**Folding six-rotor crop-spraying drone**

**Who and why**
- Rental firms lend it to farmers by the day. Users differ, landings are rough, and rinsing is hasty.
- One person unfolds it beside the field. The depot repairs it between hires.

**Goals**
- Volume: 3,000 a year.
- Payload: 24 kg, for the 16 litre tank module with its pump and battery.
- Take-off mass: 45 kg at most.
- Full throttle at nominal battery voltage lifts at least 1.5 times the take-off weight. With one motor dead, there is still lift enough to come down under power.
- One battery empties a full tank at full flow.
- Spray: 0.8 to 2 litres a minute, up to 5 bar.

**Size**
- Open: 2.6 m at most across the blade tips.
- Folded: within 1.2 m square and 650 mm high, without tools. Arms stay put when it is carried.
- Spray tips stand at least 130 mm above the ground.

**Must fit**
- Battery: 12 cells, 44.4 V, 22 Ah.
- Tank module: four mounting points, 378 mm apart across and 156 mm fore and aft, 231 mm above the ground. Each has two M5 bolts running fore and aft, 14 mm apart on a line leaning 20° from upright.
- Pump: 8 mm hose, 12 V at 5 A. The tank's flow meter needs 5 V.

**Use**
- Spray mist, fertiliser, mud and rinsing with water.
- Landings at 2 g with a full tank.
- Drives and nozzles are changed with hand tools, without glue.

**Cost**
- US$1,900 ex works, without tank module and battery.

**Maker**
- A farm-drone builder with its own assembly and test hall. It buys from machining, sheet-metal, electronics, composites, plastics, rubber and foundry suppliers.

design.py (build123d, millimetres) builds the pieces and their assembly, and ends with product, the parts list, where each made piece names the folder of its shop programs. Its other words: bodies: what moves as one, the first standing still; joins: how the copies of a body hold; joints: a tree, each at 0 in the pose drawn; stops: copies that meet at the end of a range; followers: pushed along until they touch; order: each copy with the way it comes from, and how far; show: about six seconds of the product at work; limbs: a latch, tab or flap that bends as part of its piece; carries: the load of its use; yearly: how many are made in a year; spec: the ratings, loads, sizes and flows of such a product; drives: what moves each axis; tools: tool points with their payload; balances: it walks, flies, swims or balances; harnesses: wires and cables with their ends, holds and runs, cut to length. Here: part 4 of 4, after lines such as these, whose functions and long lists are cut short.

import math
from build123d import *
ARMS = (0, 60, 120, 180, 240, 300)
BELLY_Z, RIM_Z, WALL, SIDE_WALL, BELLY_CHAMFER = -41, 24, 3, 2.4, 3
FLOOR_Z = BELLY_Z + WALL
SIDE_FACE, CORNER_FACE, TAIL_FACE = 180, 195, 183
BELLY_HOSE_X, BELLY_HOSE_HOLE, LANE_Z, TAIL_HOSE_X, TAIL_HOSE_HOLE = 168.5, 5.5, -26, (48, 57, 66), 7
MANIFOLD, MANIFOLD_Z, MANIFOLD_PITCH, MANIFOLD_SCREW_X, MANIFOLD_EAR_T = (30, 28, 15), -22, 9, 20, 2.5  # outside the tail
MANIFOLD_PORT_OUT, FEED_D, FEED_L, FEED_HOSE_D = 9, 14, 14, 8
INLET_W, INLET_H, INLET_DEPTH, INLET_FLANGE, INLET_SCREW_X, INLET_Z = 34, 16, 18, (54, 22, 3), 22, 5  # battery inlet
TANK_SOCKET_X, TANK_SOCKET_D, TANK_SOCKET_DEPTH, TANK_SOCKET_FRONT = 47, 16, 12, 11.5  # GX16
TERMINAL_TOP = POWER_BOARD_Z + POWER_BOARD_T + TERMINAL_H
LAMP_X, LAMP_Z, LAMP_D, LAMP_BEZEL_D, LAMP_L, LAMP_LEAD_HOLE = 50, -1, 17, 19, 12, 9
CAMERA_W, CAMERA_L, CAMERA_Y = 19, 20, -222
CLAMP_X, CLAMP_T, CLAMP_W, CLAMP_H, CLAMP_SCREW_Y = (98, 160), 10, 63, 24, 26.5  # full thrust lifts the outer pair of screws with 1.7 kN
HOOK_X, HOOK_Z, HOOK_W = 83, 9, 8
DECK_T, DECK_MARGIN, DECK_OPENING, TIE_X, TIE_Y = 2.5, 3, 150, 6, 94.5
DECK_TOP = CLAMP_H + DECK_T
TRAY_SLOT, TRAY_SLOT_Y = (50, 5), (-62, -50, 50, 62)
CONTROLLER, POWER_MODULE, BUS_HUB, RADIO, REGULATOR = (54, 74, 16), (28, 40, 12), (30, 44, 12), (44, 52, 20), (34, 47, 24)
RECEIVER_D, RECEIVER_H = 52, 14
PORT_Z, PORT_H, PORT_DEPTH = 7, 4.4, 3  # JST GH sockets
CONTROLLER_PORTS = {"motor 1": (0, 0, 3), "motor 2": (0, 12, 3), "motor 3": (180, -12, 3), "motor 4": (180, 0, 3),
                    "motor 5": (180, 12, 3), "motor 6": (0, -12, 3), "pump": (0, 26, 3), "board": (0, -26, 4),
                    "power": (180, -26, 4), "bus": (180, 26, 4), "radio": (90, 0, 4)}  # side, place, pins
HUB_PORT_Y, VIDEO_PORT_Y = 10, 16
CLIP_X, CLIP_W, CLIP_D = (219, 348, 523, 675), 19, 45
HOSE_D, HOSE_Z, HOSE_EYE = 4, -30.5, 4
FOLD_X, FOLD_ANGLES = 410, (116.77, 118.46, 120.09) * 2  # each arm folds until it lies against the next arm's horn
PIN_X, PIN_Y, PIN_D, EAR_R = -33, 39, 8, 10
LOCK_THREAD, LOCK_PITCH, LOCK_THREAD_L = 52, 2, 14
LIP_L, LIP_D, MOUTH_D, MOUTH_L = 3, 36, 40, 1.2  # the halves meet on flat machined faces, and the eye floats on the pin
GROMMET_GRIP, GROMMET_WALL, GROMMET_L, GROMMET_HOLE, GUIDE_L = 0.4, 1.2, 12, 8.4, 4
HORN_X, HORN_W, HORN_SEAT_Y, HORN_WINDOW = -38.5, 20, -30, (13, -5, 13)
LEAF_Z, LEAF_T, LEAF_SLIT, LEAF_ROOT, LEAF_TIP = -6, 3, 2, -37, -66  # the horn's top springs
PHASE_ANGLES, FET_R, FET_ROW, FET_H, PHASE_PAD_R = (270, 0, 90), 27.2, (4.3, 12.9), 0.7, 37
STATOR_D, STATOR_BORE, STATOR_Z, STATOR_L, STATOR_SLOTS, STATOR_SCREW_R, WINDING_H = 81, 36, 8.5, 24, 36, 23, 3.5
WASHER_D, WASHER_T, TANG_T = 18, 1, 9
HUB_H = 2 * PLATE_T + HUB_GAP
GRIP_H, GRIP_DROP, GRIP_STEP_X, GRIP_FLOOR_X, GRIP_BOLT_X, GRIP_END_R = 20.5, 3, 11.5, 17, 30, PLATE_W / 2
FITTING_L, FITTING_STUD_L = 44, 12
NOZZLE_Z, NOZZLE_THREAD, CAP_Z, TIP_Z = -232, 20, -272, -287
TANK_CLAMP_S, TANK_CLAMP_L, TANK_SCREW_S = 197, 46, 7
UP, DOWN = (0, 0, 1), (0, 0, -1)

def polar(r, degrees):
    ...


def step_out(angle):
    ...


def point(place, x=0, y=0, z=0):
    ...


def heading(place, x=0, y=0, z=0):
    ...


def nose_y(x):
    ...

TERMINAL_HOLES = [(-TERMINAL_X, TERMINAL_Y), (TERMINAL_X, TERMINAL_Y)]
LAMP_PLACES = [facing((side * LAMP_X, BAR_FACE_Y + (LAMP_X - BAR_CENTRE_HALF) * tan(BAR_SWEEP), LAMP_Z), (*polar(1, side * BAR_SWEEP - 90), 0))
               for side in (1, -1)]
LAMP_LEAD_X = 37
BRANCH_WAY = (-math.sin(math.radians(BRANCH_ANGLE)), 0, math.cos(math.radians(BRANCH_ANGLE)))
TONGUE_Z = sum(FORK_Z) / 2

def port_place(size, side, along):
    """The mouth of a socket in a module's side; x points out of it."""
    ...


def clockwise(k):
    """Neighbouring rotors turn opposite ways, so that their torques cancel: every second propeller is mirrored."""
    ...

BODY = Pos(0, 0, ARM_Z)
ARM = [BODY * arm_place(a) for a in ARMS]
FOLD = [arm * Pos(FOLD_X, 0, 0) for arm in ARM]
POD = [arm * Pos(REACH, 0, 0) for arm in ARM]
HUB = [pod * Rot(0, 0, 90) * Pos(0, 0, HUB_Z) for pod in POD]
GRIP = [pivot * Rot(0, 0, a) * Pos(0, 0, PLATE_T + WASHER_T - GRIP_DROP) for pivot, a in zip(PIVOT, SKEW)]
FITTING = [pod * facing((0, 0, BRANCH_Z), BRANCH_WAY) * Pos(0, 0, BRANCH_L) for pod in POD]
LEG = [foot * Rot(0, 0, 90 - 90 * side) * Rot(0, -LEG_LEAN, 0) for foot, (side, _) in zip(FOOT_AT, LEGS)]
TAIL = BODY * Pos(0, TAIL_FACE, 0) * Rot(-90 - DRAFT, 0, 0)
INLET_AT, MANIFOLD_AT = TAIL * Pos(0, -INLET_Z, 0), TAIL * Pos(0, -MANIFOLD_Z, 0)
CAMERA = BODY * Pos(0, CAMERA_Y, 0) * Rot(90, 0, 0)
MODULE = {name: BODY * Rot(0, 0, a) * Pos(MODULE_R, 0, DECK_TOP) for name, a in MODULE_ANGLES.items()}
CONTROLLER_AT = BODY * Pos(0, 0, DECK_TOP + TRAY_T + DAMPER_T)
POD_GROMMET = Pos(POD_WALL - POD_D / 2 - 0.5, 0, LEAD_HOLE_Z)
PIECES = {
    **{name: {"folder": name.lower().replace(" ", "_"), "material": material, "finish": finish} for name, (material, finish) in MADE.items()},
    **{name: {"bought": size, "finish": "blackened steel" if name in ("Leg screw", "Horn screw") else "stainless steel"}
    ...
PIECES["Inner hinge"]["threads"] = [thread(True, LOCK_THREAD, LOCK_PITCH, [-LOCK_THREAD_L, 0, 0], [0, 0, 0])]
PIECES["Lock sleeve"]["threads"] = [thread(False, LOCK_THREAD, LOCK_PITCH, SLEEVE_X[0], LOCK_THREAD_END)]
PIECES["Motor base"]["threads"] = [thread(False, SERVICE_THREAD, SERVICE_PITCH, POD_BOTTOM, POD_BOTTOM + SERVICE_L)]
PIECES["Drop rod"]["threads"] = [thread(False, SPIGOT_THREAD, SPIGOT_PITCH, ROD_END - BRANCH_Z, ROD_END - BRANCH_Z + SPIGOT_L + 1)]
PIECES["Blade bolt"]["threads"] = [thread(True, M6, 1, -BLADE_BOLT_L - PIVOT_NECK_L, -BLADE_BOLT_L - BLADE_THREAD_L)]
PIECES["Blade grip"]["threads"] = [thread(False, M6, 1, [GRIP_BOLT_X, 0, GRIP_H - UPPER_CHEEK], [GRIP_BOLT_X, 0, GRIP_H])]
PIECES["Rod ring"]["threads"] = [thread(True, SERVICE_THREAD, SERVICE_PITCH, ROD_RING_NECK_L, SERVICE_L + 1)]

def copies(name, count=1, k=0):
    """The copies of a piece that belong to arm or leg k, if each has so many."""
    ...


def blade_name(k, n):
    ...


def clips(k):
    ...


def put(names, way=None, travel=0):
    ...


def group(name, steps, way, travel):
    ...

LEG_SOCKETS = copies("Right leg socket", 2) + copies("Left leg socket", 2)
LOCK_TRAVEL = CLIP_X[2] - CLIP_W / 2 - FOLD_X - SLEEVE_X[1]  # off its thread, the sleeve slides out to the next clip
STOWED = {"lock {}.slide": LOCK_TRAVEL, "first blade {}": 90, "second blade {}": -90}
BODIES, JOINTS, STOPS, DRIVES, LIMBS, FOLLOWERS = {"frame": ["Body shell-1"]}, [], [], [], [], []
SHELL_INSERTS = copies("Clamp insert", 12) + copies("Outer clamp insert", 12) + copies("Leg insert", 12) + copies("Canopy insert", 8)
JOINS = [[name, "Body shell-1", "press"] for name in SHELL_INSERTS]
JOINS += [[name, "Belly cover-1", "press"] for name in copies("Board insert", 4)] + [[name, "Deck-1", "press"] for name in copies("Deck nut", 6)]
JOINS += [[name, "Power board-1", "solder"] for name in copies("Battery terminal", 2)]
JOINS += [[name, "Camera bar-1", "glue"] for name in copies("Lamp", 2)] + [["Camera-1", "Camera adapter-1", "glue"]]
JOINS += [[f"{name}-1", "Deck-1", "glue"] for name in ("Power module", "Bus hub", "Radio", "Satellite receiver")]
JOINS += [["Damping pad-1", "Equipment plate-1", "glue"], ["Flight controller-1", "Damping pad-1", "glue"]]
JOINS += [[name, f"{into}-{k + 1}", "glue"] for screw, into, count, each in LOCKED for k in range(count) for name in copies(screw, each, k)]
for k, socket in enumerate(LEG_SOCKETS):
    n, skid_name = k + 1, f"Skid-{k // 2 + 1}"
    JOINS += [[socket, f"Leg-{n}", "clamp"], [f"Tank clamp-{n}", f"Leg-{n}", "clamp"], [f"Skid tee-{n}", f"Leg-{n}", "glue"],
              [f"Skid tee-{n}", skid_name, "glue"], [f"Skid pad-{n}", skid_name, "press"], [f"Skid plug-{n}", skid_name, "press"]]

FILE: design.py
for k in range(len(ARMS)):
    n, following, third = ((k + step) % len(ARMS) + 1 for step in range(3))
    own = lambda *names: [f"{name}-{n}" for name in names]
    several = lambda count, *names: [name for piece in names for name in copies(piece, count, k)]
    catch = [f"Stowing clip-{n}", f"Stowing horn-{following}"]
    BODIES[f"arm {n}"] = (own("Outer hinge", "Set screw", "Lead guide", "Drag ring", "Outer tube", "Motor base", "Potting", "Speed controller", "Stator carrier", "Stator", "Winding",
                              "Rod ring", "Rod boot", "Drop rod", "Branch liner", "Inlet fitting", "Fitting grip", "Nozzle seal", "Nozzle body", "Valve knob", "Strainer",
                              "Spray tip", "Nozzle cap", "Pod grommet")
                          + clips(k)[2:] + copies("Clip screw", 4, k)[2:] + copies("Clip nut", 4, k)[2:] + several(2, "Bearing outer ring", "Crimp ring")
                          + several(3, "Thermal pad") + several(4, "Pod screw", "Rivet nut", "Controller screw", "Stator screw", "Carrier screw"))
    BODIES[f"sleeve {n}"] = own("Lock sleeve")
    BODIES[f"rotor {n}"] = (own("Bell", "Magnet ring", "Rotor shaft", "Wave washer", "Retainer", "Retainer screw", "Hub core") + several(4, "Hub screw", "Friction washer")
                            + several(2, "Bearing inner ring", "Hub plate", "Pivot bolt", "Pivot washer", "Pivot nut"))
    JOINS += [[*own(a, b), how] for a, b, how in (
        ("Inner hinge", "Inner tube", "glue"), ("Outer hinge", "Outer tube", "glue"), ("Root collar", "Inner tube", "press"), ("Key insert", "Root clamp", "press"),
        ("Fold pin", "Inner hinge", "press"), ("Lead grommet", "Inner hinge", "press"), ("Lead guide", "Outer hinge", "press"), ("Potting", "Motor base", "glue"),
        ("Magnet ring", "Bell", "glue"), ("Rotor shaft", "Bell", "press"), ("Rod boot", "Rod ring", "press"), ("Drop rod", "Rod boot", "press"),
        ("Pod grommet", "Motor base", "press"), ("Drop rod", "Branch liner", "overmould"))]
    JOINS += [[name, f"{into}-{n}", how] for names, into, how in (
        (own("Root clamp") + clips(k)[:2], "Inner tube", "clamp"), (clips(k)[2:], "Outer tube", "clamp"), (several(4, "Rivet nut"), "Outer tube", "crimp"),
        (several(2, "Bearing outer ring"), "Stator carrier", "press"), (several(3, "Thermal pad"), "Motor base", "glue"),
        (several(2, "Crimp ring"), "Rod boot", "crimp")) for name in names]
    # The blades are laid along their arms and the next two arms are swung aside before an arm is folded right in.
    stowed = {joint.format(m): value for m in (n, following, third) for joint, value in STOWED.items()}
    JOINTS += [
        {"name": f"fold {n}", "type": "hinge", "on": "frame", "moves": f"arm {n}", "at": point(FOLD[k], PIN_X, PIN_Y, TONGUE_Z), "axis": UP,
         "range": [0, FOLD_ANGLES[k]], "after": {**stowed, f"fold {third}": 60, f"fold {following}": 100}, "holds_by": catch},
        # For its first 14 mm the sleeve runs on the inner half's thread, 2 mm a turn, and only then slides freely
        {"name": f"lock {n}", "type": "turn-slide", "on": f"arm {n}", "moves": f"sleeve {n}", "at": point(FOLD[k]), "axis": heading(FOLD[k], 1),
         "range": {"slide": [0, LOCK_TRAVEL], "turn": [0, 360 * LOCK_THREAD_L / LOCK_PITCH]}, "holds_by": own("Drag ring", "Lock sleeve")},
        {"name": f"rotor {n}", "type": "hinge", "on": f"arm {n}", "moves": f"rotor {n}", "at": point(POD[k], z=STATOR_Z), "axis": DOWN if clockwise(k) else UP}]
    for m, which in enumerate(("first", "second")):
        grip_name, bolt_name, bush_name = several(2, "Blade grip", "Blade bolt", "Blade bush")[m::2]
        BODIES[f"{which} blade {n}"] = [grip_name, bolt_name, bush_name, blade_name(k, m)]
        JOINS.append([bush_name, blade_name(k, m), "press"])
        JOINTS.append({"name": f"{which} blade {n}", "type": "hinge", "on": f"rotor {n}", "moves": f"{which} blade {n}", "at": point(GRIP[2 * k + m], z=GRIP_DROP + TANG_T / 2),
                       "axis": UP, "range": [-90, 90], "holds_by": [copies("Friction washer", 4, k)[2 * m], grip_name]})
    STOPS += [{"joint": f"fold {n}", "at": 0, "between": own("Outer hinge", "Inner hinge")},
              {"joint": f"fold {n}", "at": FOLD_ANGLES[k], "between": catch}]
    STOPS += [{"joint": f"lock {n}.slide", "at": at, "between": [f"Lock sleeve-{n}", name]} for at, name in ((0, f"Outer hinge-{n}"), (LOCK_TRAVEL, clips(k)[2]))]
    # The barb presses the horn's leaf down 1.3 with 20 N. To pull the arm off again takes some 7 N m, or 16 N at the pod.
    next_fold = FOLD[following - 1]
    LIMBS.append({"name": f"catch {n}", "of": catch[1], "box": [[-1, LEAF_TIP - 1, LEAF_Z - LEAF_T - LEAF_SLIT / 2], [HORN_W + 1, LEAF_ROOT - 1, 0]],
                  "at": point(next_fold, HORN_X, LEAF_ROOT - 1, LEAF_Z - LEAF_T / 2), "axis": heading(next_fold, 1), "range": [0, 4]})
    FOLLOWERS.append({"joint": f"catch {n}", "between": catch[::-1], "toward": -1})
    # 0.095 N m an ampere. The propeller takes 2.4 N m (25 A) at 2930 rpm in hover at 39 kg, and 5.5 N m (58 A) at 4400 rpm for 147 N, on a pack at 48 V.
    DRIVES.append({"joint": f"rotor {n}", "by": own("Stator", "Magnet ring"), "rated": 2.85, "peak": 5.5, "speed": 4400 * 6, "brake": False})


# Order of assembly
FORE, AFT = (0, -1, 0), (0, 1, 0)


def pod_steps(k):
    n = k + 1
    races = list(zip(copies("Bearing outer ring", 2, k), copies("Bearing inner ring", 2, k)))
    drive = [put(f"Stator carrier-{n}"), put(list(races[0]), UP, 15), put(list(races[1]), DOWN, 30), put([f"Stator-{n}", f"Winding-{n}"], UP, 35),
             put(copies("Stator screw", 4, k), UP, 35), put(f"Speed controller-{n}", DOWN, 20), put(copies("Controller screw", 4, k), DOWN, 15)]
    return [put(f"Motor base-{n}"), put(f"Pod grommet-{n}", heading(POD[k], -1), 85), put(copies("Thermal pad", 3, k), UP, 50),
            *group(f"drive {n}", drive, UP, 45), put(copies("Carrier screw", 4, k), UP, 45), {"put": [f"Potting-{n}"], "in_place": "poured"}, put(f"Wave washer-{n}", UP, 10),
            *group(f"bell {n}", [put(f"Bell-{n}"), put(f"Magnet ring-{n}", DOWN, 30), put(f"Rotor shaft-{n}", UP, 50)], UP, 40),
            put(f"Retainer-{n}", DOWN, 35), put(f"Retainer screw-{n}", DOWN, 45)]


def arm_steps(k):
    n, out, back, left, right = k + 1, heading(ARM[k], 1), heading(ARM[k], -1), heading(ARM[k], y=1), heading(ARM[k], y=-1)
    clip, nuts, pod_screws = clips(k), copies("Rivet nut", 4, k), copies("Pod screw", 4, k)
    return [put(f"Inner tube-{n}"), put(f"Inner hinge-{n}", out, 50), put(f"Hinge screw-{n}", UP, 15), put(f"Lead grommet-{n}", out, 25),
            put(f"Stowing horn-{n}", right, 20), put(f"Horn screw-{n}", right, 40), put(clip[1], back, 280), put(clip[0], back, 150), put(f"Root collar-{n}", back, 120),
            *group(f"outer half {n}", [put(f"Outer hinge-{n}"), put(f"Lead guide-{n}", back, 50)], out, 50), put(f"Fold pin-{n}", UP, 40), put(f"Drag ring-{n}", out, 15),
            put(f"Outer tube-{n}", out, 65), put(f"Set screw-{n}", UP, 15), put(nuts[::2], UP, 15), put(nuts[1::2], left, 15),
            put(f"Lock sleeve-{n}", out, 380), put(clip[2], out, 260), put(clip[3], out, 110),
            put(copies("Clip screw", 4, k), right, 25), put(copies("Clip nut", 4, k), left, 15),
            *group(f"pod {n}", pod_steps(k), out, 80), put(pod_screws[::2], UP, 15), put(pod_screws[1::2], left, 15)]


def rod_steps(k):
    n, slant, rings = k + 1, heading(POD[k], *BRANCH_WAY), copies("Crimp ring", 2, k)
    return [put(f"Rod ring-{n}", DOWN, 15), *group(f"boot {n}", [put(f"Rod boot-{n}"), put(rings[0], UP, 12), put(rings[1], DOWN, 12)], DOWN, 20),
            *group(f"rod {n}", [put(f"Branch liner-{n}"), put(f"Drop rod-{n}", [-v for v in slant], 20)], DOWN, 20),
            put([f"Inlet fitting-{n}", f"Fitting grip-{n}"], slant, 14), put(f"Nozzle seal-{n}", DOWN, 10),
            put([f"{name}-{n}" for name in ("Nozzle body", "Valve knob", "Strainer", "Spray tip", "Nozzle cap")], DOWN, 20)]


def propeller_steps(k):
    n, plates, washers, grips = k + 1, copies("Hub plate", 2, k), copies("Friction washer", 4, k), copies("Blade grip", 2, k)
    steps = [put(plates[0]), put(copies("Pivot bolt", 2, k), DOWN, 35), put(f"Hub core-{n}", UP, 15), put(washers[::2], UP, 35), put(grips, UP, 35),
             put(washers[1::2], UP, 20), put(plates[1], UP, 20), put(copies("Pivot washer", 2, k), UP, 15), put(copies("Pivot nut", 2, k), UP, 15),
             *[step for m, bush in enumerate(copies("Blade bush", 2, k))
               for step in group(f"blade {2 * k + m + 1}", [put(blade_name(k, m)), put(bush, UP, 15)], heading(GRIP[2 * k + m], 1), 30)],
             put(copies("Blade bolt", 2, k), DOWN, 25)]
    return [*group(f"propeller {n}", steps, UP, 20), put(copies("Hub screw", 4, k), UP, 40)]


def gear_steps(side):
    legs = (2 * side, 2 * side + 1)
    up, pinch = heading(LEG[legs[0]], z=1), lambda piece, part: [name for k in legs for name in copies(piece, 4, k)[part]]
    steps = [put(f"Skid-{side + 1}")]
    for k, way in zip(legs, (FORE, AFT)):
        steps += [put(f"Skid tee-{k + 1}", way, 300), put(f"Skid pad-{k + 1}", way, 230), put(f"Skid plug-{k + 1}", way, 20)]
    steps += [put(copies("Leg", 2, side), up, 45), put(copies("Tank clamp", 2, side), up, 225),
              put(pinch("Pinch screw", slice(2, 4)), FORE, 25), put(pinch("Pinch nut", slice(2, 4)), AFT, 15),
              put([LEG_SOCKETS[k] for k in legs], up, 40), put(pinch("Pinch screw", slice(2)), FORE, 25), put(pinch("Pinch nut", slice(2)), AFT, 15)]
    return group(f"landing gear {side + 1}", steps, DOWN, 20)


TAIL_OUT, TAIL_IN = heading(TAIL, z=1), heading(TAIL, z=-1)
ORDER = [
    put("Body shell-1"), put(SHELL_INSERTS, UP, 80),
    put("Manifold-1", TAIL_OUT, 20), put(copies("Manifold screw", 2), TAIL_OUT, 35), {"put": copies("Manifold nut", 2), "path": [[9 * v for v in TAIL_IN], [0, 0, 60]]},
    put("Battery inlet-1", TAIL_OUT, 25), put(copies("Inlet screw", 2), TAIL_OUT, 20),
    {"put": copies("Inlet nut", 2) + ["Tank socket-1"], "path": [[13 * v for v in TAIL_IN], [0, 0, 50]]}, put("Socket nut-1", TAIL_OUT, 15),
    {"group": "camera", "steps": [put("Camera adapter-1"), put(["Camera-1", "Camera lens-1"], FORE, 30)]}, {"put": ["@camera"], "path": [[0, 30, 0], [0, 0, 60]]},
    *group("camera bar", [put("Camera bar-1"), *[put([f"Lamp-{n + 1}", f"Lamp lens-{n + 1}"], heading(place, z=1), 20) for n, place in enumerate(LAMP_PLACES)]], FORE, 50),
    put(copies("Bar screw", 2), FORE, 40),
    *group("power board", [put("Belly cover-1"), put(copies("Board insert", 4), UP, 15),
                           *group("terminals", [put("Power board-1"), put(copies("Battery terminal", 2), UP, 10)], UP, 15), put(copies("Board screw", 4), UP, 15)], DOWN, 25),
    put(copies("Cover screw", 4), UP, 80), put(copies("Terminal screw", 2), UP, 70),
    *gear_steps(0), *gear_steps(1), put(copies("Leg screw", 12), DOWN, 30), put(copies("Lug screw", 4), FORE, 20),
    *[step for k in range(len(ARMS)) for step in group(f"arm {k + 1}", arm_steps(k), heading(ARM[k], 1), 110)],
    *[step for k in range(len(ARMS)) for step in rod_steps(k)],
    *[step for n in range(1, len(ARMS) + 1) for step in group(f"clamp {n}", [put(f"Root clamp-{n}"), put(f"Key insert-{n}", UP, 15)], UP, 40)],
    *group("deck", [put("Deck-1"), put(copies("Deck nut", 6), DOWN, 10)], UP, 20), put(copies("Key screw", 6), UP, 15),
    put(copies("Clamp screw", 12) + copies("Outer clamp screw", 12), UP, 45),
    put("Equipment plate-1", UP, 15), put(copies("Plate screw", 4), UP, 15), put("Damping pad-1", UP, 15), put("Flight controller-1", UP, 15),
    put([f"{name}-1" for name in MODULE], UP, 30), put(copies("Regulator screw", 2), UP, 35),
    put(copies("Standoff", 8), UP, 40), put("Canopy gasket-1", UP, 40), put("Canopy-1", UP, 40), put(copies("Canopy washer", 8), UP, 25),
    put(copies("Nose screw", 2) + copies("Canopy screw", 6), UP, 45),
    *[step for k in range(len(ARMS)) for step in propeller_steps(k)],
]


# Wiring and hoses
# 44.4 V, 125 A in hover with a full tank and 112 A once 3 litres are sprayed: battery inlet, AWG4 leads with ring lugs, power board; from there
#   21 A (25 A in a climb, 58 A for seconds) by AWG12 to each speed controller, which drives its motor's three phases;
#   its throttle comes from the flight controller through an opto-coupler, so that no motor current returns by a signal wire,
#   1.5 A through a 4 A fuse to the pump regulator, which gives 12 V 5 A to the tank socket,
#   0.4 A through a 2 A fuse to the power module, which gives 5 V 2 A to the flight controller, and through it to radio, camera, bus hub and receiver.
# 12 V 0.5 A: the power board's converter, behind a 1 A fuse, feeds both lamps, and the flight controller switches them off.
#   It also feeds a short-proof 5 V regulator for the flow meter alone, so that a fault on the tank can't reach the avionics.
# The drives have no fuse, which would drop the aircraft: each controller cuts its bridge at 73 A and watches its temperature, and the pack has its own protection.
# The motors have no brakes or encoders. The stop button is on the pilot's radio, and pulling the battery's plug cuts all.
# Each nozzle hose runs unbroken from the manifold outside the tail to its rod: no joint lies inside the body. Sealant fills the holes that leads and hoses pass.
def lead(on, place, at, out, row=(0, 1, 0), by="lead", **more):
    return {"on": on, "by": by, "at": point(place, *at), "out": heading(place, *out), "row": heading(place, *row), **more}


def port(on, place, size, side, along, pins):
    return lead(on, place * port_place(size, side, along), (0, 0, 0), (1, 0, 0), by=f"JST GH {pins}", keyed="numbered sleeves")


def controller_port(name):
    return port("Flight controller-1", CONTROLLER_AT, CONTROLLER, *CONTROLLER_PORTS[name])


def module_lead(name, size, along, z=PORT_Z):
    """A lead that leaves a module toward the middle of the deck."""
    return lead(f"{name}-1", MODULE[name], (-size[0] / 2, along, z), (-1, 0, 0))


def power_board(number, **more):
    return {"board": "Power board-1", "ref": f"J{number}", **more}


def way(place, *spots):
    return [point(place, *spot) for spot in spots]


def taped(on, at, along=AFT):
    return {"by": "tape", "on": on, "at": point(BODY, *at), "along": along}


def sealed(on, place, at, along):
    return {"by": "glue", "on": on, "at": point(place, *at), "along": heading(place, *along)}


def wires(a, b, size, *cores):
    """cores: net, colour and amps, in the order of their pins."""
    return [[net, f"{a}.{pin}", f"{b}.{pin}", f"{size} {colour}", amps] for pin, (net, colour, amps) in enumerate(cores, 1)]


def link(name, a, b, via, size, *cores, **more):
    return {"name": name, "after": "Regulator screw-2", "ends": {"a": a, "b": b}, "runs": [{"via": ["a", *via, "b"], "cover": "twisted"}],
            "wires": wires("a", "b", size, *cores), **more}


def arm_harness(k):
    n, corner, out = k + 1, bool(ARMS[k] % 180), heading(ARM[k], 1)
    side, ahead = (math.copysign(1, v) for v in polar(1, ARMS[k]))
    down = [(side * 55, ahead * 14, 35), (side * 58, ahead * 20, 17), (side * 42, ahead * 48, 14)] if corner else [(side * 52, 0, 34), (side * 60, 0, 16)]
    return {"name": f"Arm {n}", "after": "Clamp screw-12",
            "ends": {"supply": power_board(k + 2, keyed="each lies before its arm"), "throttle": {**controller_port(f"motor {n}"), "after": "Flight controller-1"},
                     "drive": {"board": f"Speed controller-{n}", "ref": "J1", "out": heading(POD[k], -0.7, 0, 0.7), "after": f"Speed controller-{n}"}},
            "holds": {"root": {"tie": f"Root clamp-{n}", "at": point(ARM[k], HOOK_X, 0, HOOK_Z - 4.6), "along": out},
                      "fold": {"by": f"Lead grommet-{n}", "at": point(FOLD[k], -MOUTH_L - GROMMET_L - 2.5), "along": out},
                      "pod": {"by": f"Pod grommet-{n}", "at": point(POD[k] * POD_GROMMET), "along": out}},
            "runs": [["supply", 41 + step_out(ARMS[k]), "root"], {"via": ["throttle", 118 if corner else 73, *way(BODY, *down), "root"], "cover": "twisted"},
                     {"via": ["root", 314, "fold", 462 if corner else 460, *way(ARM[k], *ARM_SLACK), "pod"], "cover": "braid"}, ["pod", 23, "drive"]],
            "wires": [["VBAT", "supply.2", "drive.1", "AWG12 silicone red", 25], ["GND", "supply.1", "drive.2", "AWG12 silicone black", 25],
                      ["THROTTLE", "throttle.1", "drive.3", "AWG26 PTFE white", 0.01], ["GND>RETURN", "throttle.3", "drive.4", "AWG26 PTFE black", 0.01]]}


def motor_harness(k):
    """A phase lead drops from the winding to each of the controller's three half bridges."""
    n = k + 1
    return [{"name": f"Motor {n} phase {phase}", "after": f"Speed controller-{n}", "runs": [["a", 21.3, "b"]],
             "ends": {"a": lead(f"Winding-{n}", POD[k], (*polar(PHASE_PAD_R - 1, a), STATOR_Z - WINDING_H), DOWN), "b": {"board": f"Speed controller-{n}", "ref": f"J{pad}"}},
             "wires": wires("a", "b", "AWG12 silicone", (phase, colour, 25))}
            for pad, phase, colour, a in zip((2, 3, 4), "ABC", ("yellow", "blue", "orange"), PHASE_ANGLES)]


def arm_hose(k):
    """From the manifold through the tail, along the wall to its arm, out through the belly and along the clips."""
    n, (x, y) = k + 1, polar(1, ARMS[k])
    side, lane = math.copysign(1, x), 1 - round(y)
    holds = {"tail": sealed("Body shell-1", BODY, (side * TAIL_HOSE_X[lane], TAIL_FACE - 1, LANE_Z), (side * 0.5, -0.87, 0)),
             "belly": sealed("Body shell-1", ARM[k], (BELLY_HOSE_X, 0, BELLY_Z + WALL / 2), DOWN),
             **{name: {"by": name, "at": point(ARM[k], x, 0, HOSE_Z), "along": heading(ARM[k], 1)} for name, x in zip(clips(k), CLIP_X)}}
    via = ["a", TAIL_SPANS[lane], "tail"]
    for m, (length, spots, tape) in enumerate(LANES[lane]):
        via += [length, *way(BODY, *[(side * x, y, LANE_Z) for x, y in spots]), f"floor {m + 1}" if tape else "belly"]
        if tape:
            holds[via[-1]] = taped("Body shell-1", (side * tape[0], tape[1], FLOOR_Z + HOSE_D / 2 + 0.1), (side * tape[2], -1, 0))
    for (length, spots), to in zip(HOSE_SPANS, clips(k) + ["b"]):
        via += [length, *way(ARM[k], *spots), to]
    return {"name": f"Nozzle hose {n}", "after": f"Nozzle cap-{n}", "holds": holds, "runs": [via],
            "ends": {"a": lead("Manifold-1", MANIFOLD_AT, (side * MANIFOLD[0] / 2, (0, 1, -1)[lane] * MANIFOLD_PITCH, MANIFOLD_PORT_OUT), (side, 0, 0), by="fitting"),
                     "b": lead(f"Inlet fitting-{n}", FITTING[k], (0, 0, FITTING_L), UP, by="fitting")},
            "cables": [{"kind": f"black PU hose {HOSE_D}x2.5", "d": HOSE_D, "from": "a", "to": "b"}]}


ARM_SLACK = [(x, *polar(11, 90 * n)) for n, x in enumerate(range(430, 700, 19))]  # a loose helix in the outer tube gives the fold its length
# The hoses of a rear, a side and a front arm: the span outside the tail, and those inside, each with its way and the tape (x, y, slant) at its end
TAIL_SPANS = (37, 49, 58)
LANES = [[(66, [(70, 167)], None)],
         [(149, [(72, 171), (114, 146), (127, 125), (129, 102)], (139, 80, 0.5)), (105, [(165, 44), (169.5, 26)], None)],
         [(149, [(78, 173), (117, 150), (131, 128), (131, 102)], (145, 80, 0.5)), (190, [(170, 44), (174, 26), (174, -26), (168, -44)], (142, -80, -0.5)),
          (110, [(130, -102), (127, -125), (113, -142)], None)]]
# The hose's spans from the belly to the nozzle. The third bows out beside the sleeve, so that the arm can fold
HOSE_SPANS = [(84, [(183, 0, -55)]), (131, [(283, 0, -37)]), (220, [(436, 46, -38)]), (154, [(599, 0, -39)]), (94, [(725, 0, -36)])]
CAN_BUS = [("+5V", "red", 0.2), ("CANH", "yellow", 0.05), ("CANL", "green", 0.05), ("GND", "black", 0.2)]
HARNESSES = [
    *[phase for k in range(len(ARMS)) for phase in motor_harness(k)],
    *[harness(k) for harness in (arm_harness, arm_hose) for k in range(len(ARMS))],
    {"name": "Battery lead", "after": "Cover screw-4", "runs": [["inlet", 73, "deck"], ["deck", 78, "plus"], ["deck", 78, "minus"]],
     "holds": {"deck": {"tie": "Deck-1", "at": point(BODY, 0, TIE_Y, CLAMP_H - 9), "along": AFT, "after": "@deck"}},
     "ends": {"inlet": lead("Battery inlet-1", INLET_AT, (0, 0, -INLET_DEPTH), DOWN, (1, 0, 0), "screw", pitch=INLET_W / 2),
              **{pole: lead(name, BODY, (x, y, TERMINAL_TOP), AFT, UP, "ring M6") for pole, name, (x, y) in zip(("plus", "minus"), copies("Battery terminal", 2), TERMINAL_HOLES)}},
     "wires": [["VBAT", "inlet.1", "plus.1", "AWG4 silicone red", 114], ["GND", "inlet.2", "minus.1", "AWG4 silicone black", 114]]},
    {"name": "Tank lead", "after": "Regulator screw-2",
     "ends": {"tank": lead("Tank socket-1", INLET_AT, (TANK_SOCKET_X, 0, -SIDE_WALL - TANK_SOCKET_DEPTH), DOWN, (1, 0, 0), "solder", pitch=2, after="Tank socket-1"),
              "pump": lead("Pump regulator-1", MODULE["Pump regulator"], (0, REGULATOR[1] / 2, 12), AFT, (1, 0, 0)), "flow": power_board(13)},
     "holds": {"deck": taped("Deck-1", (40, 112, DECK_TOP + 3))},
     "runs": [["pump", 70, "deck"], ["flow", 135, *way(BODY, (48, 44, 10), (52, 50, 32), (52, 85, 34)), "deck"], ["deck", 105, *way(BODY, (34, 152, 32), (26, 160, 20), (32, 152, 8)), "tank"]],
     "wires": wires("pump", "tank", "AWG20", ("PUMP+", "red", 5), ("PUMP-", "black", 5))
     + [[net, f"flow.{pin}", f"tank.{pin + 2}", f"AWG28 {colour}", 0.02] for pin, net, colour in ((1, "+5V", "red"), (2, "METER", "yellow"), (3, "GND", "black"))]},
    link("Regulator supply", module_lead("Pump regulator", REGULATOR, 8), power_board(8), [95, *way(BODY, (56, 40, 30), (42, 26, 5))],
         "AWG20", ("GND", "black", 1.5), ("VPUMP", "red", 1.5)),
    link("Module supply", module_lead("Power module", POWER_MODULE, -8), power_board(9), [100, *way(BODY, (-56, 40, 30), (-42, 26, 5))],
         "AWG20", ("GND", "black", 0.4), ("VMODULE", "red", 0.4)),
    link("Pump signal", module_lead("Pump regulator", REGULATOR, -8, 14), controller_port("pump"), [72], "AWG28", ("PUMP", "white", 0.01), ("+5V", "red", 0.02), ("GND", "black", 0.02)),
    link("Controller supply", module_lead("Power module", POWER_MODULE, 8), controller_port("power"), [75],
         "AWG26", ("+5V", "red", 1), ("+5V", "red", 1), ("GND", "black", 1), ("GND", "black", 1)),
    link("Board signal", controller_port("board"), power_board(12), [100, *way(BODY, (54, -30, 34), (56, -34, 20), (48, -28, 0))],
         "AWG28", ("SENSE", "yellow", 0.01), ("LIGHT", "white", 0.01), ("GND", "black", 0.01), ("FLOW", "green", 0.01)),
    link("Bus lead", controller_port("bus"), port("Bus hub-1", MODULE["Bus hub"], BUS_HUB, 180, HUB_PORT_Y, 4), [72], "AWG28", *CAN_BUS),
    link("Receiver lead", lead("Satellite receiver-1", MODULE["Satellite receiver"] * Rot(0, 0, 60), (-RECEIVER_D / 2, 0, 6), (-1, 0, 0)),
         port("Bus hub-1", MODULE["Bus hub"], BUS_HUB, 180, -HUB_PORT_Y, 4), [95, *way(BODY, (-52, -82, 34), (-64, -56, 35))], "AWG28", *CAN_BUS),
    link("Radio lead", module_lead("Radio", RADIO, 0), controller_port("radio"), [65],
         "AWG26", ("+5V", "red", 1), ("TX>RX", "yellow", 0.01), ("RX>TX", "green", 0.01), ("GND", "black", 1)),
    link("Camera lead", lead("Camera-1", CAMERA, (0, 0, -CAMERA_L), DOWN, (1, 0, 0)), port("Radio-1", MODULE["Radio"], RADIO, 180, VIDEO_PORT_Y, 3),
         [90, "deck", 150, "plate", 85, *way(BODY, (16, 48, 19), (16, TRAY_SLOT_Y[-1], DECK_TOP + 1), (16, 72, 34))], "AWG28", ("+5V", "red", 0.2), ("VIDEO", "yellow", 0.01), ("GND", "black", 0.2),
         holds={"deck": taped("Deck-1", (0, -120, CLAMP_H - 1.2)), "plate": taped("Equipment plate-1", (16, 20, DECK_TOP - 1.2))}),
    *[link(f"Lamp lead {n + 1}", lead(f"Lamp-{n + 1}", BODY * LAMP_PLACES[n], (0, 0, -LAMP_L), DOWN), power_board(10 + n, keyed="they may be swapped"),
           [19, "wall", 100, *way(BODY, (side * 24, -165, -14)), "floor", 80, *way(BODY, (side * 9, -70, -16))],
           "AWG26", ("+12V", "red", 0.25), ("LAMP", "black", 0.25), after="Cover screw-4",
           holds={"wall": {**taped("Body shell-1", (side * LAMP_LEAD_X, nose_y(LAMP_LEAD_X) + SIDE_WALL / 2, LAMP_Z - 3)), "by": "glue"},  # sealant fills the hole
                  "floor": taped("Body shell-1", (side * 12, -120, FLOOR_Z + 1.4))})
      for n, side in enumerate((1, -1))],
]


def all_arms(values):
    return {joint.format(k + 1): value for joint, value in values.items() for k in range(len(ARMS))}


PAYLOAD_KG = 24  # full tank, pump and battery
THRUST, SPRAY_BAR = 147, 5  # one rotor at full throttle, and the pump at 2 litres a minute
product = {
    "name": "Six-rotor folding crop sprayer",
    "yearly": 3000,
    "pieces": PIECES,
    "bodies": BODIES,
    "joins": JOINS,
    "joints": JOINTS,
    "stops": STOPS,
    "limbs": LIMBS,
    "followers": FOLLOWERS,
    "drives": DRIVES,
    "tools": [{"on": "Tank clamp-1", "at": [0, 0, point(LEG[0], z=-TANK_CLAMP_S)[2]], "payload_kg": PAYLOAD_KG}],  # it hangs on all four clamps
    "balances": True,
    "carries": [{"on": copies("Tank clamp", 4), "newtons": round(PAYLOAD_KG * 9.81)}],
    "harnesses": HARNESSES,
    "order": ORDER,
    "show": [{"light": True, "seconds": 0.3},
             {"move": all_arms({"rotor {}": 1440}), "seconds": 3, "steady": True},
             {"move": all_arms({**STOWED, "lock {}.turn": 1080}), "seconds": 1.5},
             {"move": {f"fold {k + 1}": angle for k, angle in enumerate(FOLD_ANGLES)}, "seconds": 1.7}],
    "spec": {"grams": 18000, "size": [None, None, 546], "volts": 44.4,
             "loads": [{"on": "Hub core-1", "newtons": THRUST, "way": UP, "at": point(HUB[0], z=HUB_H / 2)}, {"in": "Drop rod-1", "bar": SPRAY_BAR}],
             "flows": [{"of": "water", "bar": SPRAY_BAR, "in": point(FITTING[0], z=FITTING_L / 2), "out": point(POD[0], z=TIP_Z - 8), "bore": 2}]},
}
